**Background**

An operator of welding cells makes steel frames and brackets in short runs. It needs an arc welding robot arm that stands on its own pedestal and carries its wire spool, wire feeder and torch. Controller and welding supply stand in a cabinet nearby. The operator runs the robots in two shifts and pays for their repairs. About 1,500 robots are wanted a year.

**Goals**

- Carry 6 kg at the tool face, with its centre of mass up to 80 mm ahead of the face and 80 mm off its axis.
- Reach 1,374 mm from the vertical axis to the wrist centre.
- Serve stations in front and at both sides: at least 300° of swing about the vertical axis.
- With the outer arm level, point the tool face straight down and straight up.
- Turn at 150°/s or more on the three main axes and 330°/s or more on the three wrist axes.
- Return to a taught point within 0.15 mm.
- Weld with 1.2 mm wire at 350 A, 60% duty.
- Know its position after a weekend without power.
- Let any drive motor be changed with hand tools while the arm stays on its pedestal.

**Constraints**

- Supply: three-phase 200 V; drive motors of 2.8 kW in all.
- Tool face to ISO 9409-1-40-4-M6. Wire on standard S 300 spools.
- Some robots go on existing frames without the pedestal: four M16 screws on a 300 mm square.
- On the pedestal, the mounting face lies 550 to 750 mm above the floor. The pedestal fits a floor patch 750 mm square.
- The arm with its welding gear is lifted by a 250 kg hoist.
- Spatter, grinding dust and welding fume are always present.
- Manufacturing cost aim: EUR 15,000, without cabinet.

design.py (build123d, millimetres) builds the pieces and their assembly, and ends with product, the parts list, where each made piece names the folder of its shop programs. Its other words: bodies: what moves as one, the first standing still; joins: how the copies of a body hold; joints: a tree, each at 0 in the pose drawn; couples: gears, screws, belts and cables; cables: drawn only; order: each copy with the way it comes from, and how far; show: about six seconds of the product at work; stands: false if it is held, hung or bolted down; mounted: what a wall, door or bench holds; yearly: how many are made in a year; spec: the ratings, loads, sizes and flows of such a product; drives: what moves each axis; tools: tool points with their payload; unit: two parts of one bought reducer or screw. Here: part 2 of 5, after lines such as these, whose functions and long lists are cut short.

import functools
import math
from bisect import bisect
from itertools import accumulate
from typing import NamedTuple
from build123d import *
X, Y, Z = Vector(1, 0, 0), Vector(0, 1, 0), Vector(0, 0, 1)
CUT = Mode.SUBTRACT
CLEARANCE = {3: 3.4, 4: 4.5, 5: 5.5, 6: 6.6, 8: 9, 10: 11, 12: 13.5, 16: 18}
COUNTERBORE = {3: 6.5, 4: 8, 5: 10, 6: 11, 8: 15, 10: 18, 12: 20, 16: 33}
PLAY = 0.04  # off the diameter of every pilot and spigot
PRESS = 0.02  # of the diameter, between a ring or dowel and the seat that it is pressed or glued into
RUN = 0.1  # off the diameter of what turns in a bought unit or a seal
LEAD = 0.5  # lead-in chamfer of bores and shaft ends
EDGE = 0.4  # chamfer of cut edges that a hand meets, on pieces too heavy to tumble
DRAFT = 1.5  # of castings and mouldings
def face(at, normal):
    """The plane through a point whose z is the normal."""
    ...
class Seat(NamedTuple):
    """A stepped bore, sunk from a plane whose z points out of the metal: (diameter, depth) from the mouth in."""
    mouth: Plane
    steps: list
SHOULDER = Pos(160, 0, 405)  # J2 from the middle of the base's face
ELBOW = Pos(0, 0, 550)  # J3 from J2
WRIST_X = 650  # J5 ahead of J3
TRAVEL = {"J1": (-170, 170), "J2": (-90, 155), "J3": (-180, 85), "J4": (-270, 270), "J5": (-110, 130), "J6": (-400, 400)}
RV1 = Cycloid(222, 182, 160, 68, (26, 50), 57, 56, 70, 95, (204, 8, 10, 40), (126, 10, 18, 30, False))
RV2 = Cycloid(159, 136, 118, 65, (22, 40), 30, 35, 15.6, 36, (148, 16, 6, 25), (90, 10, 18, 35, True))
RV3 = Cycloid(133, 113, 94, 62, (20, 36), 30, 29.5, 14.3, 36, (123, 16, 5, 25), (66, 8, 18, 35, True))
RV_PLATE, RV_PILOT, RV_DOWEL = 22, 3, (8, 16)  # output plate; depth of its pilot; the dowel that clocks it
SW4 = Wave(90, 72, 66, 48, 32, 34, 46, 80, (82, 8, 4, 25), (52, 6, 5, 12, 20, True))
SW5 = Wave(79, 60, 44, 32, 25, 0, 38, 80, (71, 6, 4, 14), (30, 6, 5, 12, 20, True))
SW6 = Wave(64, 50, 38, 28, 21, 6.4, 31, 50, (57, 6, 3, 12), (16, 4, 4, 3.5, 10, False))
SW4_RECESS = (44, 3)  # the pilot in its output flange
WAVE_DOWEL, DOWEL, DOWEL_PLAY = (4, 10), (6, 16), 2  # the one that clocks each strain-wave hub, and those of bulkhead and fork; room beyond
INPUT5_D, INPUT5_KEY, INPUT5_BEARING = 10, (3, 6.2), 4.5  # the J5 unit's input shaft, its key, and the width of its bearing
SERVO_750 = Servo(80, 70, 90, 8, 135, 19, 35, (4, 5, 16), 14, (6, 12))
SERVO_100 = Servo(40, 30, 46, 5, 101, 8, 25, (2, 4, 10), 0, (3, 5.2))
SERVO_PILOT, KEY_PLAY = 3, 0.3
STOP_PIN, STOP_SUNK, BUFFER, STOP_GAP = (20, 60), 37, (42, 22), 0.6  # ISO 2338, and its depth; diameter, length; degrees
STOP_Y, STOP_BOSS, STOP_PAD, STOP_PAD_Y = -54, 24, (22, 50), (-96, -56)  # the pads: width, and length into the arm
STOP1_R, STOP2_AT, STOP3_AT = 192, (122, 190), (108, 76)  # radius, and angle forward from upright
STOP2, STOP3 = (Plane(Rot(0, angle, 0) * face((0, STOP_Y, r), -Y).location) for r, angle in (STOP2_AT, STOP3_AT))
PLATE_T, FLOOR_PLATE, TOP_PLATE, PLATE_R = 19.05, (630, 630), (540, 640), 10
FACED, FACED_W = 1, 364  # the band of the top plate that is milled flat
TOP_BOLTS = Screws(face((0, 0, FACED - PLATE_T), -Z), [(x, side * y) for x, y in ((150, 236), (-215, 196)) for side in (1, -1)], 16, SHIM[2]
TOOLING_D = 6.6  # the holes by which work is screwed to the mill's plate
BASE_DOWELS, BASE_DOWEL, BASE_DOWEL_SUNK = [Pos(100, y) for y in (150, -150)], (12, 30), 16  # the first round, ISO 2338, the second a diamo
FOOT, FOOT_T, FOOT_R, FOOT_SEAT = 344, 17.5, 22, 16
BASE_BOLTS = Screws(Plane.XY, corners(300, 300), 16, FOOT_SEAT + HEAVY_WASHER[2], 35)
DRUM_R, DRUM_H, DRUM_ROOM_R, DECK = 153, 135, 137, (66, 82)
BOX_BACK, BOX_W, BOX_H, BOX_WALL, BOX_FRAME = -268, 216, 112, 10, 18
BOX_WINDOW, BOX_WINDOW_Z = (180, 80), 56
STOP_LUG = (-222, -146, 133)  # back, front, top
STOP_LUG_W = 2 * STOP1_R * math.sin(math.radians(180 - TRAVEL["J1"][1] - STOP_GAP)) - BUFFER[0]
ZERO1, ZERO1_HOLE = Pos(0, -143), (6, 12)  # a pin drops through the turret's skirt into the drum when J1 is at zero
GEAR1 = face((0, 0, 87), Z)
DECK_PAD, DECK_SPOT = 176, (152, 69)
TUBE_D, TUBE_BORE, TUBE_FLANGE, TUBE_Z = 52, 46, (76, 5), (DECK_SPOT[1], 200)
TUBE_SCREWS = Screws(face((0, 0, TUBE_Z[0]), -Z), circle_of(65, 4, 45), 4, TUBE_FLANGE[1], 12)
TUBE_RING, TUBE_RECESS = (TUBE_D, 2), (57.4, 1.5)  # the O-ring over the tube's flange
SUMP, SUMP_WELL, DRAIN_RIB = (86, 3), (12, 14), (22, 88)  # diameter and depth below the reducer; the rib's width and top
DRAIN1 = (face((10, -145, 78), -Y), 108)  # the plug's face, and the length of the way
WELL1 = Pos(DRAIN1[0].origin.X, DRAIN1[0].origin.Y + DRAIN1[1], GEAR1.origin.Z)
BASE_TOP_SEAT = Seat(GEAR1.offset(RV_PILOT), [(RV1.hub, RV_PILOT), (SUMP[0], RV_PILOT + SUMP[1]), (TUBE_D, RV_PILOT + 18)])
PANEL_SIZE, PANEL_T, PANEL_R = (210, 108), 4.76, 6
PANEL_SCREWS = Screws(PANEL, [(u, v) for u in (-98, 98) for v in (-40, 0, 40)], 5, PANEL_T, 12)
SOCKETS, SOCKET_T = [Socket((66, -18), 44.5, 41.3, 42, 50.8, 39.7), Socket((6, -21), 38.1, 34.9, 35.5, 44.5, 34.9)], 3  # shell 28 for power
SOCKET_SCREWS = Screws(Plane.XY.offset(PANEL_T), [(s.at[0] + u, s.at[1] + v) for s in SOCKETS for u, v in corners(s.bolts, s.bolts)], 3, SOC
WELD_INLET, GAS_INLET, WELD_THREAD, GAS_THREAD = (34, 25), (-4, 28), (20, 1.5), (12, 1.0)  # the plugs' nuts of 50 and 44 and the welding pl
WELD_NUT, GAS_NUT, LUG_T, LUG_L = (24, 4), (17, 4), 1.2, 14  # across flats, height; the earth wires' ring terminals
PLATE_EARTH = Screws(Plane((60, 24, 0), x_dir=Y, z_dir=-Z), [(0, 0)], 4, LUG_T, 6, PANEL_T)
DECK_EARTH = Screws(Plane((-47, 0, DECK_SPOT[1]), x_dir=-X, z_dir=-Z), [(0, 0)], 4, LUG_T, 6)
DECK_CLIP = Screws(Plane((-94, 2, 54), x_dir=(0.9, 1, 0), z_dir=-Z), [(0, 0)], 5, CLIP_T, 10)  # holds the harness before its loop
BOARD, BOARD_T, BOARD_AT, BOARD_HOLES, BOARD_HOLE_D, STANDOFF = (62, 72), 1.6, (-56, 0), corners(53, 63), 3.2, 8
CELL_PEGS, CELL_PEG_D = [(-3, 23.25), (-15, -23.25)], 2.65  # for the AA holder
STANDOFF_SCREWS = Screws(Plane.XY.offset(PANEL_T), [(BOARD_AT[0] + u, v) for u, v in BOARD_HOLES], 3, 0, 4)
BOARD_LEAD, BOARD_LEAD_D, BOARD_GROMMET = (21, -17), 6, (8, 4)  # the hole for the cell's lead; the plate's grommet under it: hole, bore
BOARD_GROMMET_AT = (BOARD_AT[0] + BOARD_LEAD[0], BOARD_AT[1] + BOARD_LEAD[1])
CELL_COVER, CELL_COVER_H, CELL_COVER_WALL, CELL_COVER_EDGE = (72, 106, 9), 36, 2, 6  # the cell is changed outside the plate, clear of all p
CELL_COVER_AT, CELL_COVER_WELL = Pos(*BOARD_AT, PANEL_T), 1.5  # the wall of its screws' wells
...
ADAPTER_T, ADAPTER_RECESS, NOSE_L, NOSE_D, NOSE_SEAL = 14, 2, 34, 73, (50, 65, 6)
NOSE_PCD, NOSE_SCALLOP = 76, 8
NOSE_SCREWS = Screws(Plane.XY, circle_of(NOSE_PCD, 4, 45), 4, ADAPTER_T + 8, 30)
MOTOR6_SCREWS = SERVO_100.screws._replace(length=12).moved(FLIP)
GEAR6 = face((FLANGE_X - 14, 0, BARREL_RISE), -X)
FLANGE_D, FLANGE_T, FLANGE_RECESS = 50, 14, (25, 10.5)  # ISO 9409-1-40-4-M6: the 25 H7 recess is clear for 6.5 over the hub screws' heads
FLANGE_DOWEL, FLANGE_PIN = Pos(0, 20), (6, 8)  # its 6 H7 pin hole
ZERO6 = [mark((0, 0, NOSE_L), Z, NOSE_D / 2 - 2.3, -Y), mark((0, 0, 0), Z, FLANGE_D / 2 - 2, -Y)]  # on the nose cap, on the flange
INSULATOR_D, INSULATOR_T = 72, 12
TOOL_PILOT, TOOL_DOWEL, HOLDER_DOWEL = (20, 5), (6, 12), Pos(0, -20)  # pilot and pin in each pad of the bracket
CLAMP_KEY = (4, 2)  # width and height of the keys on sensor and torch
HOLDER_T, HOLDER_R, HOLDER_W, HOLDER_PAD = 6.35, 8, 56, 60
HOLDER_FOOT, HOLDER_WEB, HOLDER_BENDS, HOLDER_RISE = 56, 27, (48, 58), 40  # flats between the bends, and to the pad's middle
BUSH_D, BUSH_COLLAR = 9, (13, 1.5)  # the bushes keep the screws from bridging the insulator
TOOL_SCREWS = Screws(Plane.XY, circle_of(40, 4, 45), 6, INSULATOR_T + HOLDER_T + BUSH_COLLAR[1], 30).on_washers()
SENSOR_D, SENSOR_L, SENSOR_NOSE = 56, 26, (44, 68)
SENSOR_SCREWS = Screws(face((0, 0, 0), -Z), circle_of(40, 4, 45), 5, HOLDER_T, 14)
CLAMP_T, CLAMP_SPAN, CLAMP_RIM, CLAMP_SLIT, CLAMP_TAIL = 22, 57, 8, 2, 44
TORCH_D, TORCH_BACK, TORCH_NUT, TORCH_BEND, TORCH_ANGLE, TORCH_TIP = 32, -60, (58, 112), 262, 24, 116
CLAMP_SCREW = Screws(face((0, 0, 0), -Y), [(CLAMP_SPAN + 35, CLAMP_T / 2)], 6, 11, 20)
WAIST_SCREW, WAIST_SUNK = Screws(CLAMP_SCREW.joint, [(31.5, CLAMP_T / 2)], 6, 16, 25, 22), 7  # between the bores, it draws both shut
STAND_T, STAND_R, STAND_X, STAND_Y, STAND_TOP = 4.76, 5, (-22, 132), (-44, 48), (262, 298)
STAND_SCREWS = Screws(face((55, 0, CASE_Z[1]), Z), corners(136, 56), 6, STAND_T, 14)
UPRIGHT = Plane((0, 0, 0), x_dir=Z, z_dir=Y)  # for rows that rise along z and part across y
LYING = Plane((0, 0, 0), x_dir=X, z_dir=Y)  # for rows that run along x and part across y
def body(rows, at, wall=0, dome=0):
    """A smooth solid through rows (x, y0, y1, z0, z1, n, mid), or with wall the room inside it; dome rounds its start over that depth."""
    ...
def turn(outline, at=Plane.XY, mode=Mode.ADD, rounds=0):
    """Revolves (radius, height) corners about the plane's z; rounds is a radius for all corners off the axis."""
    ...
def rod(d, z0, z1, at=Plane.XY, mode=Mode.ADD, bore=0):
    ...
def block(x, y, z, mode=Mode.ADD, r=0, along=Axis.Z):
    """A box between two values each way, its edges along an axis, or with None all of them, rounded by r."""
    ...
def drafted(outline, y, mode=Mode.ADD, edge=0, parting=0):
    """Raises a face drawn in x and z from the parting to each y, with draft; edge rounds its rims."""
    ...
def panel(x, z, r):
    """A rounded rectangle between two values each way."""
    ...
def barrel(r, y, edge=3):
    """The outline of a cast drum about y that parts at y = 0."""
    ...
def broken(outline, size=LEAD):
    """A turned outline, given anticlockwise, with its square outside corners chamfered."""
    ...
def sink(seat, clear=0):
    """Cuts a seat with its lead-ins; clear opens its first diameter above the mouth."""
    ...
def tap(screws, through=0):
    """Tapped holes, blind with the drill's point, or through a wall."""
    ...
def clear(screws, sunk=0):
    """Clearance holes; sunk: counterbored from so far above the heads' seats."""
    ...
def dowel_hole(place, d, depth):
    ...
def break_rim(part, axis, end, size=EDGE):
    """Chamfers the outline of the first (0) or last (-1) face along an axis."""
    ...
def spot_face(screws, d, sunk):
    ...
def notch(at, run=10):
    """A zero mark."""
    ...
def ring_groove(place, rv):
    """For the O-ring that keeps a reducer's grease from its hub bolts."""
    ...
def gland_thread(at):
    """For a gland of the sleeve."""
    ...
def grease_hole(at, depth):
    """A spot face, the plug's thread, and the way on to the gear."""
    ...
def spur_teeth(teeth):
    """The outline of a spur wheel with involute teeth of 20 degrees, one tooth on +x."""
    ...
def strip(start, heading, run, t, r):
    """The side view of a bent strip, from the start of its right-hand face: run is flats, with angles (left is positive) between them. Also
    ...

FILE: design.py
def make_top_plate():
    with BuildPart() as p:
        with BuildSketch(Plane.XY.offset(FACED)):
            RectangleRounded(*TOP_PLATE, PLATE_R)
        extrude(amount=-PLATE_T)
        break_rim(p, Axis.Z, 0)
        break_rim(p, Axis.Z, -1, FACED + EDGE)
        block((-TOP_PLATE[0], TOP_PLATE[0]), (-FACED_W / 2, FACED_W / 2), (0, FACED), CUT)
        chamfer(p.edges(Select.LAST).filter_by(Axis.X).group_by(Axis.Z)[-1].sort_by_distance((0, 0, 0))[:2], EDGE)
        tap(BASE_BOLTS, PLATE_T)
        tap(TOP_BOLTS)
        for at in BASE_DOWELS:
            rod(BASE_DOWEL[0] - PRESS, -PLATE_T, 0, Plane(at), CUT)
    return p.part


# ---------------------------------------------------------------- Base
@functools.cache
def base_outside():
    with BuildPart() as p:
        with BuildSketch():
            RectangleRounded(FOOT, FOOT, FOOT_R)
        extrude(amount=FOOT_T, taper=DRAFT)
        with BuildSketch():
            Circle(DRUM_R)
        extrude(amount=DRUM_H, taper=DRAFT)
        fillet(p.edges().filter_by(GeomType.CIRCLE).filter_by(lambda e: e.radius > DRUM_R - 1), 6)
        with BuildSketch(Plane.YZ.offset(BOX_BACK)) as back:
            Trapezoid(BOX_W + 4, BOX_H, 90 - DRAFT, align=(Align.CENTER, Align.MIN))
            fillet(back.vertices().group_by(Axis.Y)[-1], 6)
        extrude(amount=-BOX_BACK - 60)
        with BuildSketch(Plane.XY.offset(BOX_H - 1)):
            add(panel(STOP_LUG[:2], (-STOP_LUG_W / 2, STOP_LUG_W / 2), 4))
        extrude(amount=STOP_LUG[2] - BOX_H + 1, taper=DRAFT)
        turn([(0, DECK[1] + 8), (DECK_PAD / 2, DECK[1] + 8), (DECK_PAD / 2 + 8, DECK[1]), (DRUM_ROOM_R - 9, DECK[1]), (DRUM_ROOM_R - 3, DECK[1] + 6), (DRUM_ROOM_R, DRUM_H), (0, DRUM_H)], mode=CUT)
        with BuildSketch(Plane.XY.offset(DECK[1] - 1)):
            add(panel([WELL1.position.X + side * DRAIN_RIB[0] / 2 for side in (-1, 1)], (-DRUM_ROOM_R - 3, -RV1.hub / 2 - 1), 2))
        extrude(amount=DRAIN_RIB[1] - DECK[1] + 1, taper=DRAFT)
    return p.part


@functools.cache
def base_room():
    """Under the deck, and the tunnel to the connector plate"""
    with BuildPart() as p:
        turn([(0, -20), (DRUM_ROOM_R + 3, -20), (DRUM_ROOM_R + 1, DECK[0] - 6), (DRUM_ROOM_R - 5, DECK[0]), (0, DECK[0])])
        block((BOX_BACK + BOX_FRAME, -DRUM_R - 2), (BOX_WALL - BOX_W / 2, BOX_W / 2 - BOX_WALL), (BOX_WALL, BOX_H - BOX_WALL), r=6, along=None)
        block((-DRUM_R - 10, -80), (-86, 86), (BOX_WALL + 2, DECK[0] - 2), r=6, along=Axis.X)
        block((BOX_BACK - 10, BOX_BACK + 30), (-BOX_WINDOW[0] / 2, BOX_WINDOW[0] / 2), (BOX_WINDOW_Z - BOX_WINDOW[1] / 2, BOX_WINDOW_Z + BOX_WINDOW[1] / 2), r=6, along=Axis.X)
        turn([(0, -14), (CLIP_BOSS / 2 + 0.5, -14), (CLIP_BOSS / 2, 0), (0, 0)], DECK_CLIP.joint, CUT)
    return p.part


def make_base():
    with BuildPart() as p:
        add(base_outside())
        break_rim(p, Axis.X, 0)
        add(base_room(), mode=CUT)
        sink(BASE_TOP_SEAT)
        rod(DECK_SPOT[0], DECK[0] - 1, DECK_SPOT[1], mode=CUT)
        clear(RV1.hub_screws.moved(GEAR1.location))
        dowel_hole(GEAR1.location * RV1.dowel * FLIP, RV_DOWEL[0] - PRESS, RV_DOWEL[1] / 2)
        clear(BASE_BOLTS._replace(grip=FOOT_SEAT), sunk=3)
        ring_groove(GEAR1.location, RV1)
        rod(SUMP_WELL[0], -SUMP_WELL[1], 0, Plane(WELL1), CUT)
        grease_hole(*DRAIN1)
        rod(TUBE_RECESS[0], -TUBE_RECESS[1], 0, TUBE_SCREWS.joint, CUT)
        tap(TUBE_SCREWS)
        tap(DECK_EARTH)
        tap(DECK_CLIP)
        tap(PANEL_SCREWS)
        for at in BASE_DOWELS:
            rod(BASE_DOWEL[0], 0, FOOT_T, Plane(at), CUT)
        dowel_hole(ZERO1 * Pos(0, 0, DRUM_H) * FLIP, *ZERO1_HOLE)
    return p.part


CABLE_TUBE = broken([(TUBE_BORE / 2, -TUBE_FLANGE[1]), (TUBE_FLANGE[0] / 2, -TUBE_FLANGE[1]), (TUBE_FLANGE[0] / 2, 0), ((TUBE_D - PLAY) / 2, 0),
                     ((TUBE_D - PLAY) / 2, TUBE_Z[1] - TUBE_Z[0]), (TUBE_BORE / 2, TUBE_Z[1] - TUBE_Z[0])], 1)


def make_cable_tube():
    with BuildPart() as p:
        turn(CABLE_TUBE)
        clear(TUBE_SCREWS.moved(Pos(0, 0, -TUBE_Z[0])))
    return p.part


def make_connector_plate():
    with BuildPart() as p:
        with BuildSketch():
            RectangleRounded(*PANEL_SIZE, PANEL_R)
            for spots, d in (*(([s.at], s.hole) for s in SOCKETS), ([WELD_INLET], WELD_THREAD[0]), ([GAS_INLET], GAS_THREAD[0]), ([BOARD_GROMMET_AT], BOARD_GROMMET[0]), (PANEL_SCREWS.spots, CLEARANCE[PANEL_SCREWS.size])):
                with Locations(*spots):
                    Circle(d / 2, mode=CUT)
        extrude(amount=PANEL_T)
        tap(SOCKET_SCREWS, PANEL_T)
        tap(STANDOFF_SCREWS, PANEL_T)
        tap(PLATE_EARTH)
        tap(CELL_COVER_SCREWS.moved(CELL_COVER_AT))
    return p.part


def make_battery_board():
    with BuildPart() as p:
        with BuildSketch():
            Rectangle(*BOARD)
            with Locations(*BOARD_HOLES):
                Circle(BOARD_HOLE_D / 2, mode=CUT)
            with Locations(*CELL_PEGS):
                Circle(CELL_PEG_D / 2, mode=CUT)
            with Locations(BOARD_LEAD):
                Circle(BOARD_LEAD_D / 2, mode=CUT)
        extrude(amount=BOARD_T)
    return p.part


@functools.cache
def battery_cover_forms():
    width, height, r = CELL_COVER
    return cover(panel((-width / 2, width / 2), (-height / 2, height / 2), r), CELL_COVER_H, CELL_COVER_EDGE, CELL_COVER_WALL, CELL_COVER_SCREWS, CELL_COVER_WELL)


def make_battery_cover():
    outside, room = battery_cover_forms()
    with BuildPart() as p:
        add(outside)
        add(room, mode=CUT)
        clear(CELL_COVER_SCREWS)
    return p.part


# ---------------------------------------------------------------- Turret
AXIS2 = Plane(SHOULDER * face((0, 0, 0), Y).location)
AXIS3 = face((0, 0, 0), Y)


def boss(at, r, to):
    """A drafted round boss along y, from a face to the parting, and as far beyond as given."""
    drafted(Face(Wire.make_circle(r)).moved(Pos(at.origin.X, at.origin.Z)), (at.origin.Y, to))


def house_side(wall=0):
    """The box's lower right side in x and z, or with wall the room inside it."""
    (back, front, bottom, top, _, _), (_, low, ramp, ramp_end) = HOUSE, HOUSE_STEP
    back, front, bottom, top, low = back + wall, front - wall, bottom + 1.4 * wall, top - 1.2 * wall, low - 1.2 * wall
    with BuildSketch() as s:
        Polygon((back, bottom), (front, bottom), (front, top), (ramp_end, top), (ramp, low), (back, low), align=None)
        fillet(s.vertices(), 20 - wall)
    return s.face()


def dog_side():
    """The J1 stop's lug in x and z, with the stock under it."""
    return panel(DOG_X, (TURRET_Z - 5, TURRET_Z + STOP_SUNK), 4)


@functools.cache
def turret_outside():
    back, front, bottom, top, half, edge = HOUSE
    with BuildPart() as p:
        turn(SKIRT)
        add(body(TOWER, UPRIGHT))
        with BuildSketch(FACET) as scoop:
            Trapezoid(*FACET_SIZE[:3])
            fillet(scoop.vertices(), FACET_SIZE[3])
        extrude(amount=7, taper=-70, mode=CUT)
        turn(barrel(BARREL2_R, BARREL2_Y), AXIS2)
        drafted(panel((back, front), (bottom, top), 20), (half,), edge=edge)
        drafted(house_side(), (-half,), edge=edge)
        drafted(panel((back, front - 30), (bottom + 30, top), 20), HOUSE_STEP[:1], edge=5)
        drafted(panel(HOOD_PAD[:2], (top - 22, HOOD_AT.position.Z + 4), 5), HOOD_PAD[2:])
        block((HOOD_PAD[0] - 1, HOOD_PAD[1] + 1), (HOOD_PAD[2] - 1, HOOD_PAD[3] + 1), (HOOD_AT.position.Z, HOOD_AT.position.Z + 5), CUT)
        drafted(panel(SHELF[0], SHELF[2], 6), SHELF[1])
        drafted(panel(BARREL_PAD[0], BARREL_PAD[2], 4).moved(Pos(SHOULDER.position.X, SHOULDER.position.Z)), BARREL_PAD[1])
        drafted(dog_side(), (-DOG_W / 2, DOG_W / 2))
        block((DOG_X[0] - 1, DOG_X[1] + 1), (-DOG_W, DOG_W), (TURRET_Z - 10, TURRET_Z), CUT)
        boss(Plane(SHOULDER * STOP2.location), STOP_BOSS, 10)
    return p.part


@functools.cache
def turret_room():
    """The hollow of tower and box, the motor's well and the window between them"""
    back, front, bottom, top, half, edge = HOUSE
    step, well = HOUSE_STEP[0] + TURRET_WALL, MOTOR2.position.Y + 3
    with BuildPart() as p:
        add(body(TOWER[1:6], UPRIGHT, TURRET_WALL))
        block((back + TURRET_WALL, front - TURRET_WALL), (step, half - TURRET_WALL), (bottom + 1.4 * TURRET_WALL, top - 1.2 * TURRET_WALL), r=10, along=Axis.Y)
        extrude(Plane.XZ.offset(-step) * house_side(TURRET_WALL), half - TURRET_WALL + step, -Y)
        block((SHELF[0][0] + TURRET_WALL + 2, SHELF[0][1]), (-6, 76), (SHELF[2][0], SHELF[2][1] - TURRET_WALL - 4), r=6, along=Axis.Y)
        turn([(0, 100), (146, 100), (146, 190), (132, TURRET_FLOOR), (0, TURRET_FLOOR)], mode=CUT)
        rod(COLLAR[0], TURRET_FLOOR - 1, COLLAR[2], mode=CUT)
        block((100, 260), (-100, 160), (100, TURRET_FLOOR + 12), CUT)
        with Locations(Pos(*tuple(MOTOR1.position)[:2], 0)):
            Box(MOTOR1_PAD + 12, MOTOR1_PAD + 12, 2 * TURRET_FLOOR - 1, mode=CUT)
        rod(2 * BARREL2_R - 6, -60, 130, AXIS2, CUT)
        rod(2 * STOP_BOSS, -STOP_SUNK - 12, 6, Plane(SHOULDER * STOP2.location), CUT)
        for at in EYES.places():
            rod(2 * EYES.size + 2, -EYES.drilled - 8, 0, Plane(at), CUT)
        turn([(0, well), (WELL2_R - 6, well), (WELL2_R - 2, well + 4), (WELL2_R, BARREL2_Y[1] + 1), (0, BARREL2_Y[1] + 1)], AXIS2)
        rod(40, 60, 112, Plane(SHOULDER.position + Y * (well + 32), z_dir=(-1, 0, -1)))
        length, width, r = HOOD_WINDOW
        x, y, z = HOOD_AT.position
        block((x - length / 2, x + length / 2), (y - width / 2, y + width / 2), (top - 16, z + 6), r=r)
    return p.part


def make_turret():
    with BuildPart() as p:
        add(turret_outside())
        break_rim(p, Axis.Z, 0)
        add(turret_room(), mode=CUT)
        sink(GEAR1_SEAT)
        tap(RV1.case_screws.moved(GEAR1.location))
        with BuildSketch(Plane(MOTOR1)):
            RectangleRounded(MOTOR1_PAD, MOTOR1_PAD, 12)
        extrude(amount=4, mode=CUT)
        sink(MOTOR1_SEAT)
        tap(SERVO_750.screws.moved(MOTOR1))
        tap(HOOD_SCREWS)
        sink(GEAR2_SEAT._replace(mouth=Plane(SHOULDER * GEAR2_SEAT.mouth.location)))
        tap(RV2.case_screws.moved(SHOULDER * GEAR2.location))
        rod(MOTOR2_PAD, 0, 4, Plane(SHOULDER * MOTOR2), CUT)
        sink(MOTOR2_SEAT._replace(mouth=Plane(SHOULDER * MOTOR2)))
        tap(MOTOR2_SCREWS)
        rod(GLAND_FLANGE[0], 0, 3, TURRET_GLAND, CUT)
        gland_thread(TURRET_GLAND)
        rod(WELD_SPOT, 0, 3, TURRET_WELD, CUT)
        rod(WELD_GLAND[0], -TURRET_WALL - 2, 0, TURRET_WELD, CUT)
        for at, d in (*((Pos(u, v), TOOLING_D) for u, v in TOOLING_HOLES), (ZERO1, ZERO1_HOLE[0])):
            rod(d, TURRET_Z, TURRET_Z + 34, Plane(at), CUT)
        rod(STOP_PIN[0] - PRESS, -STOP_SUNK - 1, 0, STOP1, CUT)
        dowel_hole(SHOULDER * STOP2.location * FLIP, STOP_PIN[0] - PRESS, STOP_SUNK)
        notch(Plane(SHOULDER * ZERO2[0].location))
        for eyes in (EYES, FRONT_EYE):
            spot_face(eyes, EYE_SPOT, 12)
            tap(eyes)
        for plug in (GREASE1, GREASE2):
            grease_hole(*plug)
        with BuildSketch(SPOOL_SCREWS.joint):
            RectangleRounded(*SPOOL_PAD)
        extrude(amount=3, mode=CUT)
        tap(SPOOL_SCREWS)
    return p.part


def hood_form(wall=0):
    """The hood's outside, or with wall its inside."""
    with BuildPart() as p:
        for k, (z, shift, length, width, r) in enumerate(HOOD_ROWS):
            with BuildSketch(Plane((shift, 0, z - wall * (k == len(HOOD_ROWS) - 1)))):
                RectangleRounded(length - 2 * wall, width - 2 * wall, r - wall)
        loft()
        fillet(p.edges().group_by(Axis.Z)[-1], 8 - wall)
    return p.part


def make_motor_hood():
    with BuildPart() as p:
        add(hood_form())
        with BuildSketch():
            for u, v in HOOD_EARS:
                with Locations(Pos(u, v) * Rot(0, 0, 0 if u else 90) * Pos(8, 0)):
                    SlotCenterToCenter(16, HOOD_EAR_D)
        extrude(amount=HOOD_WALL, taper=DRAFT)
        add(hood_form(HOOD_WALL), mode=CUT)
        clear(HOOD_SCREWS._replace(joint=Plane.XY))
    return p.part


def make_j1_wheel():
    with BuildPart() as p:
        extrude(spur_teeth(WHEEL_TEETH), WHEEL_W, Z)
        sink(Seat(face((0, 0, 0), -Z), [(WHEEL_BORE, WHEEL_W)]))
        clear(WHEEL_SCREWS, sunk=WHEEL_W - WHEEL_SCREWS.grip)
    return p.part


def keyway(key, z, mode=CUT):
    block((0, key[1] + KEY_PLAY), (-key[0] / 2, key[0] / 2), z, mode)


def shaft_key(key, z):
    block((0, key[1]), (PRESS / 2 - key[0] / 2, key[0] / 2 - PRESS / 2), z)


def make_j1_pinion():
    with BuildPart() as p:
        extrude(spur_teeth(PINION_TEETH), PINION_W, Z)
        rod(PINION_HUB[0], PINION_W, PINION_HUB[1])
        sink(Seat(Plane.XY.offset(PINION_HUB[1]), [(SERVO_750.shaft, PINION_HUB[1])]))
        keyway(SERVO_750.key, (0, PINION_HUB[1]))
        rod(PINION_SET[0], 0, PINION_HUB[0], face((0, 0, PINION_SET[1]), -X), CUT)
    return p.part


SPOOL_ARM_RUN = [SPOOL_ARM_Z[1] - SPOOL_ARM_Z[0] - SPOOL_ARM_R, -90, SPOOL_ARM_Y - SPOOL_SCREWS.joint.origin.Y - 2 * (SPOOL_ARM_R + SPOOL_ARM_T), 90,
                 POST_Z[2] - SPOOL_ARM_Z[1] - 2 * SPOOL_ARM_R - SPOOL_ARM_T, -90, WIRE_GUIDE.joint.origin.Y - SPOOL_ARM_Y - SPOOL_ARM_R + SPOOL_ARM_W / 2]


def make_spool_bracket():
    half, spine = SPOOL_ARM_W / 2, list(zip((SPOOL_AT.origin.X, SPOOL_AT.origin.X, POST_X, POST_X), (SPOOL_ARM_Z[1] + SPOOL_ARM_T + SPOOL_ARM_R, *POST_Z[:2], POST_Z[2] - SPOOL_ARM_R)))
    with BuildPart() as p:
        faces, _ = strip((SPOOL_SCREWS.joint.origin.Y + SPOOL_ARM_T, SPOOL_ARM_Z[0]), 90, SPOOL_ARM_RUN, SPOOL_ARM_T, SPOOL_ARM_R)
        with BuildSketch(Plane.YZ.offset(SPOOL_AT.origin.X)):
            add(faces[:4])
        extrude(amount=half, both=True)
        with BuildSketch(Plane.XZ.offset(-SPOOL_ARM_Y)):
            Polygon(*((x + half, z) for x, z in spine), *((x - half, z) for x, z in spine[::-1]), align=None)
        extrude(amount=SPOOL_ARM_T)
        with BuildSketch(Plane.YZ.offset(POST_X)):
            add(faces[5:])
        extrude(amount=half, both=True)
        fillet(p.edges().filter_by(Axis.Z).group_by(Axis.Y)[-1], half - 1)
        clear(SPOOL_SCREWS)
        clear(SPINDLE_SCREW)
        tap(WIRE_GUIDE)
    return p.part


# ---------------------------------------------------------------- Upper arm
def arm_window(x, z, lean, y):
    with BuildPart() as p:
        with BuildSketch(Plane.XZ.offset(-y[1])):
            with Locations((x, z)):
                SlotOverall(*ARM_WINDOW, rotation=90 + lean)
        extrude(amount=y[1] - y[0], taper=DRAFT)
    return p.part


def stop_pads(axis, stop, sense, place):
    """The upper arm's two pads for a joint's buffer, square to its travel; sense is the way in which the buffer goes round the arm."""
    (r, angle), (width, length) = stop, STOP_PAD
    for limit, end in zip(TRAVEL[axis], (-1, 1)):
        across = sorted(sense * end * (BUFFER[0] / 2 + x) for x in (0, length))
        pad = Rot(0, 0, -angle - sense * (limit + end * STOP_GAP)) * panel(across, (r - width / 2, r + width / 2), 2)
        drafted(Pos(0, place.position.Z) * pad, STOP_PAD_Y, parting=ARM_PARTING)


def teardrop(big, small):
    """Round the J2 hub and the upper end of the lower window, in x and z."""
    (x, z, lean), (length, width) = ARM_WINDOWS[0], ARM_WINDOW
    tip = Vector(x, z) + Y.rotate(Axis.Z, lean) * (length - width) / 2
    left, right = (tip.normalized().rotate(Axis.Z, side * math.degrees(math.acos((big - small) / tip.length))) for side in (1, -1))
    with BuildSketch() as s:
        with BuildLine():
            ThreePointArc(left * big, tip.normalized() * -big, right * big)
            ThreePointArc(tip + right * small, tip + tip.normalized() * small, tip + left * small)
            for side in (left, right):
                Line(side * big, tip + side * small)
        make_face()
    return s.face()


@functools.cache
def upper_arm_outside():
    with BuildPart() as p:
        add(body(ARM, UPRIGHT))
        drafted(teardrop(*ARM_RIM), HUB_Y[:1], parting=ARM_RIM_Y[0])
        drafted(teardrop(*ARM_TROUGH), ARM_RIM_Y[1:], CUT, parting=HUB_Y[0] - 1)
        for r, place in zip(HUB_R, (Location(), ELBOW)):
            hub = Plane(place * AXIS3.location)
            outer, inner = HUB_Y
            dish = r - HUB_CAP_RIM - HUB_CAP_LEDGE
            turn([(0, outer), (r - 6, outer), (r - 2.5, outer + 2.5), (r - 1, outer + 8), (r, ARM_PARTING), (r - 1, inner), (0, inner)], hub)
            turn([(0, outer - 1), (dish, outer - 1), (dish - 3, DISH_Y - 5), (dish - 8, DISH_Y), (0, DISH_Y)], hub, CUT)
        for clip in CLIPS:
            turn([(0, -6), (CLIP_BOSS / 2 + 1, -6), (CLIP_BOSS / 2, 0), (0, 0)], clip.joint)
        stop_pads("J2", STOP2_AT, -1, Location())
        stop_pads("J3", STOP3_AT, 1, ELBOW)
    return p.part

@functools.cache
def upper_arm_room():
    """The hollow that carries the harness, with its two windows."""
    with BuildPart() as p:
        add(body(ARM, UPRIGHT, ARM_WALL))
        block((-200, 200), (-200, 0), ARM_HOLLOW, Mode.INTERSECT)
        for x, z, lean in ARM_WINDOWS:
            add(arm_window(x, z, lean, (ARM_Y[0] - 25, ARM_PARTING)))
        for holder in SLEEVE_HOLDERS:
            rod(CLIP_BOSS, -36, 0, holder.joint, CUT)
        rod(3 * ARM_EARTH.size, -14, 0, ARM_EARTH.joint, CUT)
    return p.part


ARM_GEARS = [(RV2, GEAR2.location), (RV3, ELBOW * GEAR3.location)]


def make_upper_arm():
    with BuildPart() as p:
        add(upper_arm_outside())
        add(upper_arm_room(), mode=CUT)
        for seat, (rv, place) in zip(ARM_SEATS, ARM_GEARS):
            sink(seat)
            clear(rv.hub_screws.moved(place), sunk=HUB_SUNK)
            dowel_hole(place * rv.dowel * FLIP, RV_DOWEL[0] - PRESS, RV_DOWEL[1] / 2)
            ring_groove(place, rv)
        for place in (Location(), ELBOW):
            rod(DRAIN_BOSS, DISH_Y, DRAIN_Y, Plane(place * AXIS3.location))
        tap(HUB_DRAINS, DRAIN_Y - DISH_Y)
        for seat, cap_screws, place in zip(HUB_CAP_SEATS, HUB_CAP_SCREWS, HUB_CAPS):
            sink(seat)
            tap(cap_screws.moved(place))
        spot_face(ARM_BLANK, ARM_BLANK.counterbore, 2)
        for screw in (*CLIPS, *SLEEVE_HOLDERS, ARM_EARTH, ARM_BLANK):
            tap(screw)
        notch(ZERO2[1])
        notch(Plane(ELBOW * ZERO3[1].location))
    return p.part


def hub_cap(k):
    with BuildPart() as p:
        rod(HUB_CAP_D[k], 0, HUB_CAP_T)
        clear(HUB_CAP_SCREWS[k])
    return p.part


def make_j2_hub_cap():
    return hub_cap(0)


def make_j3_hub_cap():
    return hub_cap(1)


# ---------------------------------------------------------------- Elbow
def elbow_case(back, front):
    with BuildPart() as p:
        with BuildSketch(Plane.YZ.offset(back)) as end:
            half, (bottom, top) = CASE_W / 2, CASE_Z
            Polygon((-half, top), (-half, bottom + 1.5), (0, bottom), (half, bottom + 1.5), (half, top), align=None)
            fillet([v for v in end.vertices() if abs(v.X) > 1], CASE_R)
        extrude(amount=front - back, dir=X)
    return p.part


@functools.cache
def elbow_outside():
    (back, front), (bottom, top) = CASE_X, CASE_Z
    with BuildPart() as case:
        add(elbow_case(back, front + 1))
        drafted(panel((back - 20, front), (bottom - 20, top + 20), 5), (-CASE_W, CASE_W), Mode.INTERSECT)
    with BuildPart() as p:
        turn(barrel(BARREL3_R, BARREL3_Y), AXIS3)
        add(body(NECK, UPRIGHT))
        add(case.part)
        rod(SNOUT[0], front - 4 - SNOUT[1], 0, GEAR4_SEAT.mouth)
        boss(STOP3, STOP_BOSS, 10)
        boss(ELBOW_GLAND.offset(2), GLAND_BOSS, GLAND_WAY[1][1] + 8)
    return p.part


@functools.cache
def elbow_room():
    """The room of the J4 drive, the hollow neck with the way from the gland, and the J3 motor's well"""
    half, wall_x, well = CASE_W / 2 - CASE_WALL, GEAR4.origin.X - SW4.hub_screws.seat - 1.5, MOTOR3.position.Y + 3
    with BuildPart() as p:
        block((CASE_X[0] + CASE_FRAME + 6, wall_x), (-half, half), (CASE_Z[0] + CASE_WALL + 2, CASE_Z[1] - CASE_WALL), r=6, along=Axis.X)
        block((CASE_X[0] - 10, CASE_X[0] + 30), (-CASE_MOUTH[0] / 2, CASE_MOUTH[0] / 2), (CASE_MOUTH_Z - CASE_MOUTH[1] / 2, CASE_MOUTH_Z + CASE_MOUTH[1] / 2), r=6, along=Axis.X)
        block((2, 76), (-37, 41), (38, CASE_Z[0] + 16), r=8, along=Axis.Y)
        block(*GLAND_WAY, r=12, along=Axis.Y)
        for u, v in STAND_SCREWS.spots:
            rod(16, -20, 0, Plane(STAND_SCREWS.joint.location * Pos(u, v + math.copysign(2, v))), CUT)  # set outward, clear of the J4 motor
        rod(2 * BARREL3_R - 4, -60, 70, AXIS3, CUT)
        turn([(0, well), (WELL3_R - 5, well), (WELL3_R - 1, well + 4), (WELL3_R, BARREL3_Y[1] + 1), (0, BARREL3_Y[1] + 1)], AXIS3)
        block((4, 34), (20, 43), (46, 84), r=6)
    return p.part


def make_elbow_housing():
    with BuildPart() as p:
        add(elbow_outside())
        break_rim(p, Axis.X, -1)
        add(elbow_room(), mode=CUT)
        sink(GEAR3_SEAT)
        tap(RV3.case_screws.moved(GEAR3.location))
        rod(MOTOR3_PAD, 0, 4, Plane(MOTOR3), CUT)
        sink(MOTOR3_SEAT)
        tap(MOTOR3_SCREWS)
        sink(GEAR4_SEAT)
        clear(SW4.hub_screws.moved(ROLL * GEAR4.location), sunk=3)
        dowel_hole(ROLL * GEAR4.location * SW4.dowel * FLIP, WAVE_DOWEL[0] - PRESS, WAVE_DOWEL[1] / 2)
        tap(BULKHEAD_SCREWS.moved(BULKHEAD.location))
        for at in BULKHEAD_DOWELS:
            dowel_hole(BULKHEAD.location * at * FLIP, DOWEL[0] - PRESS, DOWEL[1] / 2)
        with BuildSketch(ELBOW_EARTH.joint) as recess:
            with Locations((0, LUG_L / 2)):
                SlotCenterToCenter(LUG_L, EARTH_RECESS[0], rotation=90)
        extrude(recess.sketch, EARTH_RECESS[1], mode=CUT)
        tap(ELBOW_EARTH)
        tap(STAND_SCREWS)
        dowel_hole(STOP3.location * FLIP, STOP_PIN[0] - PRESS, STOP_SUNK)
        rod(GLAND_FLANGE[0], 0, 3, ELBOW_GLAND, CUT)
        gland_thread(ELBOW_GLAND)
        spot_face(ELBOW_BLANK, ELBOW_BLANK.counterbore, 4)
        tap(ELBOW_BLANK)
        grease_hole(*GREASE3)
        notch(ZERO3[0])
        notch(ZERO4[0])
    return p.part


def lead_window(inset=0):
    """The bulkhead's window for the harness's leads, with its two branches."""
    (u0, v0), (u1, v1) = LEAD_BRANCH
    with BuildSketch() as s:
        with Locations(LEAD_WINDOW[0]):
            SlotOverall(*(size - 2 * inset for size in LEAD_WINDOW[1]))
        for side in (1, -1):
            SlotCenterPoint((side * (u0 + u1) / 2, (v0 + v1) / 2), (side * u1, v1), MOTOR_LEAD_SLOT - 2 * inset)
    return s.sketch


def make_bulkhead():
    with BuildPart() as p:
        with BuildSketch():
            with Locations((0, BULKHEAD_MID)):
                RectangleRounded(*BULKHEAD_SIZE, CASE_R)
            with Locations((0, -SPAN4)):
                RectangleRounded(MOTOR_WINDOW, MOTOR_WINDOW, 5, mode=CUT)
                SlotCenterToCenter(2 * MOTOR_LEAD_U, MOTOR_LEAD_SLOT, mode=CUT)
            add(lead_window(), mode=CUT)
            with Locations(*BULKHEAD_DOWELS):
                Circle(DOWEL[0] / 2, mode=CUT)
        extrude(amount=BULKHEAD_T)
        sink(REAR_SEAT)
        clear(BULKHEAD_SCREWS, sunk=5)
        for screws in (PLATE_SCREWS.moved(BULKHEAD.location.inverse() * PLATE4), CAP_SCREWS, SHIELD_SCREWS):
            tap(screws, BULKHEAD_T)
    return p.part


SHIELD_RUN = [SHIELD_V[0] - SHIELD_V[1] - SHIELD_R, -90, SHIELD_H - BULKHEAD_T - SHIELD_T - 2 * SHIELD_R, 90, SHIELD_V[1] - SHIELD_T - SHIELD_R - SHIELD_V[3]]


def make_belt_guard():
    (wide, plate, narrow), (_, web, waist, tip) = SHIELD_W, SHIELD_V
    with BuildPart() as p:
        faces, _ = strip((SHIELD_V[0], BULKHEAD_T + SHIELD_T), 180, SHIELD_RUN, SHIELD_T, SHIELD_R)
        with BuildSketch(Plane.YZ):
            add(faces)
        extrude(amount=wide / 2, both=True)
        block((-SHIELD_GAP / 2, SHIELD_GAP / 2), (waist, SHIELD_V[0] + 1), (0, BULKHEAD_T + SHIELD_T + SHIELD_R), CUT)
        with BuildSketch(Plane.XY.offset(SHIELD_H - SHIELD_R)):
            Polygon((narrow / 2, tip), (wide / 2, tip), (wide / 2, web), (plate / 2, web), (plate / 2, waist), align=None)
            mirror(about=Plane.YZ)
            Circle(GUARD_BEARING[0] / 2)
        extrude(amount=SHIELD_R + SHIELD_T, mode=CUT)
        clear(SHIELD_SCREWS)
        tap(GUARD_SCREWS)
        tap(ELBOW_PLUGS)
        tap(MOTOR4_PLUGS)
    return p.part


def cup(outline, height, edge, wall=0):
    """The outside of a moulded cover that stands on z = 0, or with wall its inside."""
    with BuildPart() as p:
        with BuildSketch():
            add(outline)
            if wall:
                offset(amount=-wall)
        extrude(amount=height - wall, taper=2)
        fillet(p.edges().group_by(Axis.Z)[-1], edge - wall)
    return p.part


def screw_wells(screws, height, grow=0):
    """The wells in which a cover's screws sit, or with grow the walls round them."""
    r = COUNTERBORE[screws.size] / 2 + 0.5 + grow
    foot = 0 if grow else screws.grip
    return [Solid.make_cone(r, r + (height - foot) * math.tan(math.radians(1)), height - foot, Plane((u, v, foot))) for u, v in screws.spots]


def cover(outline, height, edge, wall, screws, well, root=0):
    """A moulded cover's outside and the room inside it; well is the wall round each screw, and root the radius where it meets the roof."""
    outside, hollow = cup(outline, height, edge).cut(*screw_wells(screws, height + 1)), cup(outline, height, edge, wall)
    with BuildPart() as room:
        add(hollow)
        add(screw_wells(screws, height + 1, well), mode=CUT)
        if root:
            fillet(room.edges(Select.NEW).filter_by(lambda e: e.bounding_box().min.Z > screws.grip), root)
    return outside, room.part


@functools.cache
def elbow_cover_forms():
    width, height = BULKHEAD_SIZE
    return cover(panel((-width / 2, width / 2), (BULKHEAD_MID - height / 2, BULKHEAD_MID + height / 2), CAP_EDGE + 4), CAP_H, CAP_EDGE, CAP_WALL, CAP_SCREWS, *CAP_WELL)


def make_elbow_cover():
    outside, room = elbow_cover_forms()
    with BuildPart() as p:
        add(outside)
        add(room, mode=CUT)
        clear(CAP_SCREWS._replace(joint=Plane.XY))
        rod(CAP_HOLE[1], CAP_H - 10, CAP_H, Plane((*CAP_HOLE[0], 0)), CUT)
    return p.part


SHAFT4_L, SHAFT4_FLATS = SHAFT4_X[1] - SHAFT4_X[0], (14, 19)  # lengths of the flats, two at each end
SHAFT4_STEPS = (24, CASE_X[0] - BULKHEAD_T + REAR_BEARING[2] - SHAFT4_X[0], SHAFT4_L - 21)  # the pulley's seat ends; the bearing's shoulder; the generator's seat begins
SHAFT4_SLIP, SHAFT4_TIGHT = SHAFT4_D - PLAY / 2, SHAFT4_D + 0.012  # the bearing's seat is k5


def drive_shaft(stock=0):
    (pulley_end, shoulder, front), slip, tight, tube = SHAFT4_STEPS, SHAFT4_SLIP / 2 + stock, SHAFT4_TIGHT / 2 + stock, SHAFT4_TUBE / 2
    return [(SHAFT4_BORE / 2 + LEAD, 0), (slip - LEAD, 0), (slip, LEAD), (slip, pulley_end - LEAD), (tight, pulley_end), (tight, shoulder), (tube, shoulder), (tube, front), (slip, front),
            (slip, SHAFT4_L - LEAD), (slip - LEAD, SHAFT4_L), (SHAFT4_BORE / 2 + LEAD, SHAFT4_L), (SHAFT4_BORE / 2, SHAFT4_L - LEAD), (SHAFT4_BORE / 2, LEAD)]


def make_j4_shaft():
    with BuildPart() as p:
        turn(drive_shaft())
        for z in ((0, SHAFT4_FLATS[0]), (SHAFT4_L - SHAFT4_FLATS[1], SHAFT4_L)):
            block((SHAFT4_FLAT, SHAFT4_D), (-10, 10), z, CUT)
            block((-10, 10), (SHAFT4_FLAT, SHAFT4_D), z, CUT)
    return p.part


def hub_outline():
    (pilot, sunk), (spigot, length), (shoulder, seat), bore, journal = SW4_RECESS, HUB4_SPIGOT, HUB4_SHOULDER, (GUARD_D + GLUE_GAP) / 2, (FOREARM_BEARING[0] + PRESS) / 2
    return broken([(bore, 0.5 - sunk), ((pilot - PLAY) / 2, 0.5 - sunk), ((pilot - PLAY) / 2, 0), (SW4.flange / 2, 0), (SW4.flange / 2, HUB4_FLANGE), (shoulder / 2, HUB4_FLANGE), (shoulder / 2, seat),
                   (journal, seat), (journal, HUB4_L), ((spigot - PLAY) / 2, HUB4_L), ((spigot - PLAY) / 2, HUB4_L + length), (bore, HUB4_L + length)])


GEAR4_SCREWS = SW4.case_screws(-1).moved(Pos(0, 0, -SW4.length))


def make_j4_hub():
    with BuildPart() as p:
        turn(hub_outline())
        clear(HUB4_SCREWS, sunk=HUB4_L - HUB4_SCREWS.grip)
        tap(GEAR4_SCREWS)
    return p.part


def guard_outline():
    r, bore, length = GUARD_D / 2, GUARD_D / 2 - GUARD_WALL, GUARD_X[1] - GUARD_X[0]
    return [(bore + GUARD_EDGE, 0), (r, 0), (r, length), (bore + GUARD_EDGE, length), (bore, length - GUARD_EDGE), (bore, GUARD_EDGE)]


def make_lead_guard():
    with BuildPart() as p:
        turn(guard_outline())
    return p.part


def guard_bearing_outline():
    (pilot, outside, height), (flange, flange_t), (lip, lip_from, lip_to), bore = GUARD_BEARING, GUARD_FLANGE, GUARD_LIP, (GUARD_D + RUN) / 2
    return broken([(bore, -SHIELD_T), ((pilot - PLAY) / 2, -SHIELD_T), ((pilot - PLAY) / 2, 0), (flange / 2, 0), (flange / 2, flange_t), (outside / 2, flange_t), (outside / 2, height),
                   (bore, height), (bore, lip_to), (lip / 2, lip_to), (lip / 2, lip_from), (bore, lip_from)], 0.4)


def make_guard_bearing():
    with BuildPart() as p:
        turn(guard_bearing_outline())
        clear(GUARD_SCREWS._replace(joint=Plane.XY))
    return p.part


def make_motor_plate():
    with BuildPart() as p:
        with BuildSketch():
            RectangleRounded(*MOTOR_PLATE)
            Circle(PLATE_PILOT / 2, mode=CUT)
            with Locations(*PLATE_SCREWS.spots):
                SlotCenterToCenter(MOTOR_SLOT, CLEARANCE[PLATE_SCREWS.size], mode=CUT)
            with Locations((0, 2 * MOTOR_LEAD_U), (0, -2 * MOTOR_LEAD_U)):
                SlotCenterToCenter(2 * MOTOR_LEAD_U, PLATE_NOTCH, rotation=90, mode=CUT)
        extrude(amount=MOTOR_PLATE_T)
        tap(SERVO_100.screws.moved(FLIP), MOTOR_PLATE_T)
    return p.part


def pulley_r(teeth):
    return teeth * BELT_PITCH / math.pi / 2 - BELT_LINE


def pulley_blank(teeth, bore):
    r, (t, rim) = pulley_r(teeth), PULLEY_RIM
    return [(bore / 2 + LEAD, 0), (r + rim, 0), (r + rim, t), (r, t), (r, t + PULLEY_W), (bore / 2 + LEAD, t + PULLEY_W), (bore / 2, t + PULLEY_W - LEAD), (bore / 2, LEAD)]


PULLEY_SET_D, PULLEY_L = 4, PULLEY_RIM[0] + PULLEY_W


def pulley_sets(key):
    """Where its set screws lie: one opposite the key, or on the thin J4 shaft two on flats."""
    return [face((0, 0, PULLEY_L - PULLEY_W / 2), out) for out in ([-X] if key else [X, Y])]


def pulley(teeth, bore, key=None):
    r, (width, depth) = pulley_r(teeth), GROOVE
    with BuildPart() as p:
        turn(pulley_blank(teeth, bore))
        with BuildSketch(Plane.XY.offset(PULLEY_RIM[0])):
            with PolarLocations(r - depth + width, teeth):
                SlotCenterToCenter(width, width)
        extrude(amount=PULLEY_W, mode=CUT)
        if key:
            keyway(key, (0, PULLEY_L))
        for at in pulley_sets(key):
            rod(PULLEY_SET_D, 0, r + 1, at, CUT)
    return p.part


def make_motor_pulley():
    return pulley(SMALL_TEETH, SERVO_100.shaft, SERVO_100.key)


def make_j4_pulley():
    return pulley(LARGE_TEETH, SHAFT4_D)


def make_j5_pulley():
    return pulley(LARGE_TEETH, INPUT5_D, INPUT5_KEY)


# ---------------------------------------------------------------- Forearm and wrist
ALONG = face((0, 0, 0), X)


@functools.cache
def forearm_outside():
    (root, end), r = FOREARM_X, FOREARM_FLANGE / 2
    with BuildPart() as p:
        with BuildSketch():
            with BuildLine():
                shoulder, flare, waist, back = ((x, y) for y, x in FOREARM)
                Polyline(waist, back, (back[0], r), (end, r), (end, 0), (root, 0), (root, shoulder[1]), shoulder)
                arc = TangentArc(waist, flare, tangent=(-1, 0))
                TangentArc(flare, shoulder, tangent=arc % 1)
            make_face()
        revolve(axis=Axis.X)
    return p.part


def forearm_room(beyond):
    """The outline of its bore, run on beyond both ends."""
    (root, end), r = FOREARM_X, FOREARM_BORE[0][0]
    return [(0, root - beyond), (r, root - beyond), *FOREARM_BORE, (r, end + beyond), (0, end + beyond)]


def make_forearm():
    d, length = FOREARM_SPIGOT
    with BuildPart() as p:
        add(forearm_outside())
        turn(broken([(0, 0), ((d - PLAY) / 2, 0), ((d - PLAY) / 2, length), (0, length)])[2:] + [(0, -1), ((d - PLAY) / 2, -1)], ALONG.offset(FOREARM_X[1]))
        turn(forearm_room(length), ALONG, CUT)
        sink(FOREARM_SEAT)
        tap(HUB4_SCREWS.moved(HUB4.location))
        tap(FOREARM_SCREWS)
        dowel_hole(FOREARM_DOWEL * FLIP, DOWEL[0] - PRESS, DOWEL[1] / 2)
        spot_face(FOREARM_BLANK, FOREARM_BLANK.counterbore, 2)
        tap(FOREARM_BLANK)
        notch(ZERO4[1])
    return p.part


def stadium(r, back=FORK_BACK, front=WRIST_X):
    with BuildSketch() as s:
        with Locations(((back + front) / 2, 0)):
            SlotCenterToCenter(front - back, 2 * r)
    return s.face()


@functools.cache
def fork_outside():
    with BuildPart() as p:
        rod(FOREARM_FLANGE, FOREARM_X[1], COLLAR_END, ALONG)
        add(body(FORK_NECK, LYING))
        drafted(stadium(FORK_R), (-FORK_Y, FORK_Y))
        drafted(panel(FORK_PAD[0], (-FORK_R - FORK_PAD[2], 8 - FORK_R), 3), FORK_PAD[1], edge=1.5)
    return p.part


@functools.cache
def fork_room():
    """The gap for the wrist body, the J5 motor's window, and the way from the forearm."""
    x, length, height = FORK_WINDOW
    with BuildPart() as p:
        block((FORK_THROAT, WRIST_X + 90), (-FORK_GAP, FORK_GAP), (-FORK_R - 1, FORK_R + 1), r=12)
        block((x - length / 2, x + length / 2), (-FORK_Y - 4, FORK_Y + 4), (-height / 2, height / 2), r=5, along=Axis.Y)
        block((x - length / 2 - 18, x + length / 2 + 5), (-FORK_GAP + 2, FORK_GAP - 2), (-FORK_R + 14, FORK_R - 14), r=12, along=Axis.X)
        rod(FORK_BORE, FOREARM_X[1] - 10, x - length / 2, ALONG)
    return p.part


def cheek_pocket():
    """The room under each side cover, in x and z."""
    with BuildSketch() as s:
        add(stadium(POCKET_R, WRIST_X - SPAN5))
        with Locations(*COVER_SPOTS[1:]):
            Circle(POCKET_LOBE, mode=CUT)
        fillet([v for v in s.vertices() if abs(v.X - COVER_SPOTS[1][0]) < 2 * POCKET_LOBE], 7)
    return s.face()


def make_wrist_fork():
    with BuildPart() as p:
        add(fork_outside())
        add(fork_room(), mode=CUT)
        for side, seat, place in zip((1, -1), CHEEK_SEATS, COVERS):
            extrude(face((0, side * POCKET_Y, 0), Y * side) * cheek_pocket(), FORK_Y - POCKET_Y, Y * side, mode=CUT)
            sink(seat)
            tap(COVER_SCREWS.moved(place))
        tap(SW5.case_screws(1).moved(WRIST * GEAR5.location), POCKET_Y - FORK_GAP)
        tap(PLATE_SCREWS.moved(PLATE5))
        tap(WRIST_PLUGS)
        tap(COIL_CLIP)
        notch(ZERO5[0])
        sink(FORK_SEAT)
        clear(FOREARM_SCREWS, sunk=FORK_THROAT + 1 - FOREARM_X[1] - FOREARM_SCREWS.seat)
        dowel_hole(FOREARM_DOWEL, DOWEL[0], DOWEL[1] / 2 + DOWEL_PLAY)
    return p.part


@functools.cache
def side_cover_forms():
    forms, (r, back, front, height) = cover(stadium(COVER_R, FORK_BACK - WRIST_X, 0), COVER_H, COVER_EDGE, COVER_WALL, COVER_SCREWS, *COVER_WELL), COVER_FIELD
    return [form.fuse(Solid.extrude_taper(Pos(0, 0, COVER_H - wall) * stadium(r - wall / 2, back, front), Z * height, 30)) for form, wall in zip(forms, (0, COVER_WALL))]


def make_side_cover():
    outside, room = side_cover_forms()
    with BuildPart() as p:
        add(outside)
        add(room, mode=CUT)
        clear(COVER_SCREWS)
    return p.part


def pivot_outline():
    """The gear locates the wrist body; the bearing is pressed onto this journal, and finds its own place in the cheek, where it is glued."""
    (spigot, length), (throat, bore), (flange, under, top), journal = PIVOT_SPIGOT, PIVOT_BORE, PIVOT_FLANGE, (PIVOT_BEARING[0] + PRESS) / 2
    shoulder, seat = PIVOT_SHOULDER
    return broken([(throat / 2, -length), ((spigot - PLAY) / 2, -length), ((spigot - PLAY) / 2, 0), (journal, 0), (journal, seat), (shoulder / 2, seat), (shoulder / 2, under), (flange / 2, under), (flange / 2, top),
                   (bore / 2 + 2, top), (bore / 2 + 0.6, top - 0.6), (bore / 2, top - 2), (bore / 2, PIVOT_GROMMET[0]), (throat / 2, PIVOT_GROMMET[0])])


def make_wrist_pivot():
    with BuildPart() as p:
        turn(pivot_outline())
        clear(PIVOT_SCREWS, sunk=PIVOT_FLANGE[2] - PIVOT_SCREWS.grip)
        rod(WAVE_DOWEL[0] - PRESS, 0, PIVOT_FLANGE[2], Plane(PIVOT_DOWEL), CUT)
        notch(ZERO5[1])
    return p.part


@functools.cache
def wrist_outside():
    with BuildPart() as p:
        add(body(BARREL, LYING, dome=18))
        turn(barrel(KNUCKLE_R, (-KNUCKLE_Y, KNUCKLE_Y), 0.1)[:3] + [(KNUCKLE_R - 0.9, KNUCKLE_Y), (0, KNUCKLE_Y)], AXIS3)
        rod(BARREL_D + 1, -16, 0, NOSE)
    return p.part


@functools.cache
def wrist_room():
    """The J6 motor's room"""
    with BuildPart() as p:
        add(body(BARREL[1:], LYING, BARREL_WALL))
        rod(2 * KNUCKLE_R - 4, GEAR5.origin.Y - SW5.hub_screws.seat - 2, 40, AXIS3, CUT)
        rod(2 * KNUCKLE_R - 16, -40, -KNUCKLE_Y + 16, AXIS3, CUT)
        rod(2 * KNUCKLE_R + 20, -20, 0, NOSE, CUT)
        rod(BARREL_MOUTH, -30, 10, NOSE)
        rod(PIVOT_CORE, -KNUCKLE_Y - 10, GEAR5.origin.Y - SW5.hub_screws.seat - 3, AXIS3)
    return p.part


def make_wrist_body():
    with BuildPart() as p:
        add(wrist_outside())
        add(wrist_room(), mode=CUT)
        for seat in (*KNUCKLE_SEATS, NOSE_SEAT):
            sink(seat)
        rod(KNUCKLE_WAY[0], -KNUCKLE_WAY[1], 0, KNUCKLE_SEATS[1].mouth, CUT)
        clear(SW5.hub_screws.moved(GEAR5.location))
        dowel_hole(GEAR5.location * SW5.dowel * FLIP, WAVE_DOWEL[0] - PRESS, WAVE_DOWEL[1] / 2)
        tap(NOSE_SCREWS.moved(NOSE.location))
        tap(PIVOT_SCREWS.moved(PIVOT.location))
        dowel_hole(PIVOT.location * PIVOT_DOWEL * FLIP, WAVE_DOWEL[0], WAVE_DOWEL[1] / 2 + DOWEL_PLAY)
    return p.part


ADAPTER = broken([(SERVO_100.pilot / 2, 0), (27.5, 0), (27.5, -3), ((NOSE_SEAT.steps[0][0] - PLAY) / 2, -3), ((NOSE_SEAT.steps[0][0] - PLAY) / 2, 0), (BARREL_D / 2, 0), (BARREL_D / 2, ADAPTER_T),
                  (SW6.flange / 2, ADAPTER_T), (SW6.flange / 2, ADAPTER_T - ADAPTER_RECESS), (SERVO_100.pilot / 2, ADAPTER_T - ADAPTER_RECESS)])
GEAR6_SCREWS = SW6.case_screws(-1).moved(NOSE.location.inverse() * GEAR6.location)


def make_j6_adapter():
    with BuildPart() as p:
        turn(ADAPTER)
        clear(NOSE_SCREWS._replace(grip=ADAPTER_T))
        tap(GEAR6_SCREWS)
        tap(MOTOR6_SCREWS, ADAPTER_T - ADAPTER_RECESS)
    return p.part


NOSE_CAP = broken([(SW6.flange / 2, 0), (BARREL_D / 2, 0), (BARREL_D / 2, 8), (NOSE_D / 2, NOSE_L), (NOSE_SEAL[1] / 2, NOSE_L), (NOSE_SEAL[1] / 2, NOSE_L - NOSE_SEAL[2]), (SW6.flange / 2, NOSE_L - NOSE_SEAL[2])])
NOSE_CAP_SCREWS = NOSE_SCREWS._replace(grip=NOSE_SCREWS.grip - ADAPTER_T)

def make_nose_cap():
    with BuildPart() as p:
        turn(NOSE_CAP)
        clear(NOSE_CAP_SCREWS)
        with BuildSketch(Plane.XY.offset(NOSE_CAP_SCREWS.grip)):
            with PolarLocations(NOSE_PCD / 2 + NOSE_SCALLOP / 2, 4, 45):
                SlotCenterToCenter(NOSE_SCALLOP, NOSE_SCALLOP)
        extrude(amount=NOSE_L, mode=CUT)
        notch(ZERO6[0])
    return p.part


TOOL_FLANGE = broken([(0, -FLANGE_T), (SW6.hub / 2, -FLANGE_T), (SW6.hub / 2, -FLANGE_T - 2), ((FLANGE_D - PLAY) / 2, -FLANGE_T - 2), ((FLANGE_D - PLAY) / 2, 0),
                      (FLANGE_RECESS[0] / 2, 0), (FLANGE_RECESS[0] / 2, -FLANGE_RECESS[1]), (0, -FLANGE_RECESS[1])])
FLANGE_SCREWS = SW6.hub_screws._replace(joint=Plane.XY.offset(-FLANGE_T))


def make_tool_flange():
    with BuildPart() as p:
        turn(TOOL_FLANGE)
        clear(FLANGE_SCREWS)
        rod(WAVE_DOWEL[0] - PRESS, -FLANGE_T, 0, Plane(SW6.dowel), CUT)
        tap(TOOL_SCREWS, FLANGE_T + 2)
        dowel_hole(FLANGE_DOWEL * FLIP, *FLANGE_PIN)
        notch(ZERO6[1])
    return p.part


# ---------------------------------------------------------------- Torch holder and feeder bracket
INSULATOR = broken([(0, -TOOL_PILOT[1]), ((FLANGE_RECESS[0] - PLAY) / 2, -TOOL_PILOT[1]), ((FLANGE_RECESS[0] - PLAY) / 2, 0), (INSULATOR_D / 2, 0), (INSULATOR_D / 2, INSULATOR_T),
                    ((TOOL_PILOT[0] - PLAY) / 2, INSULATOR_T), ((TOOL_PILOT[0] - PLAY) / 2, INSULATOR_T + TOOL_PILOT[1]), (0, INSULATOR_T + TOOL_PILOT[1])])
TOOL_DOWELS = [FLANGE_DOWEL, HOLDER_DOWEL * Pos(0, 0, INSULATOR_T) * FLIP]  # each is blind, so that neither bridges the insulator


def make_insulator():
    with BuildPart() as p:
        turn(INSULATOR)
        clear(TOOL_SCREWS)
        for at in TOOL_DOWELS:
            dowel_hole(at, TOOL_DOWEL[0] - PRESS, TOOL_DOWEL[1] / 2)
    return p.part


HOLDER_RUN = [HOLDER_FOOT, -HOLDER_BENDS[0], HOLDER_WEB, HOLDER_BENDS[1], HOLDER_RISE]
HOLDER_SIDE, HOLDER_END = strip((0, 0), 0, HOLDER_RUN, HOLDER_T, HOLDER_R)
SENSOR = Pos(0, HOLDER_END.X, HOLDER_END.Y) * Rot(HOLDER_BENDS[1] - HOLDER_BENDS[0], 0, 0) * Pos(0, 0, HOLDER_T)  # on the bracket's pad
HOLDER_PADS = [Pos(0, 0, HOLDER_T), SENSOR]


def make_torch_bracket():
    with BuildPart() as p:
        with BuildSketch(Plane.YZ):
            add(HOLDER_SIDE)
        extrude(amount=HOLDER_W / 2, both=True)
        rod(INSULATOR_D, 0, HOLDER_T)
        rod(HOLDER_PAD, -HOLDER_T, 0, Plane(SENSOR))
        for at in TOOL_SCREWS.places():
            rod(BUSH_D, 0, HOLDER_T, Plane(at), CUT)
        clear(SENSOR_SCREWS.moved(SENSOR))
        for pad in HOLDER_PADS:
            rod(TOOL_PILOT[0], -HOLDER_T, 0, Plane(pad), CUT)
            rod(TOOL_DOWEL[0], -HOLDER_T, 0, Plane(pad * HOLDER_DOWEL), CUT)
    return p.part


def clamp_outline():
    big, small = SENSOR_NOSE[0] / 2 + CLAMP_RIM, TORCH_D / 2 + CLAMP_RIM
    with BuildSketch() as s:
        Circle(big)
        with Locations((CLAMP_SPAN, 0)):
            Circle(small)
            Rectangle(CLAMP_TAIL, 2 * CLAMP_SCREW.grip, align=(Align.MIN, Align.CENTER))
        Rectangle(CLAMP_SPAN, 2 * small - 8, align=(Align.MIN, Align.CENTER))
        fillet([v for v in s.vertices() if 0 < v.X < CLAMP_SPAN + CLAMP_TAIL - 1], 7)
    return s.face()


def make_torch_clamp():
    with BuildPart() as p:
        extrude(clamp_outline(), CLAMP_T, Z)
        for x, d in ((0, SENSOR_NOSE[0]), (CLAMP_SPAN, TORCH_D)):
            sink(Seat(Plane((x, 0, CLAMP_T)), [(d, CLAMP_T)]))
            block((x - CLAMP_KEY[0] / 2, x + CLAMP_KEY[0] / 2), (0, d / 2 + CLAMP_KEY[1] + KEY_PLAY), (0, CLAMP_T), CUT)
        block((0, CLAMP_SPAN + CLAMP_TAIL), (-CLAMP_SLIT / 2, CLAMP_SLIT / 2), (0, CLAMP_T), CUT)
        clear(CLAMP_SCREW)
        tap(CLAMP_SCREW, CLAMP_SCREW.grip)
        clear(WAIST_SCREW, sunk=WAIST_SUNK)
        tap(WAIST_SCREW)
    return p.part


STAND_RUN = [STAND_Y[1] - STAND_Y[0] - STAND_T - STAND_R, -90, STAND_TOP[1] - CASE_Z[1] - STAND_T - STAND_R]
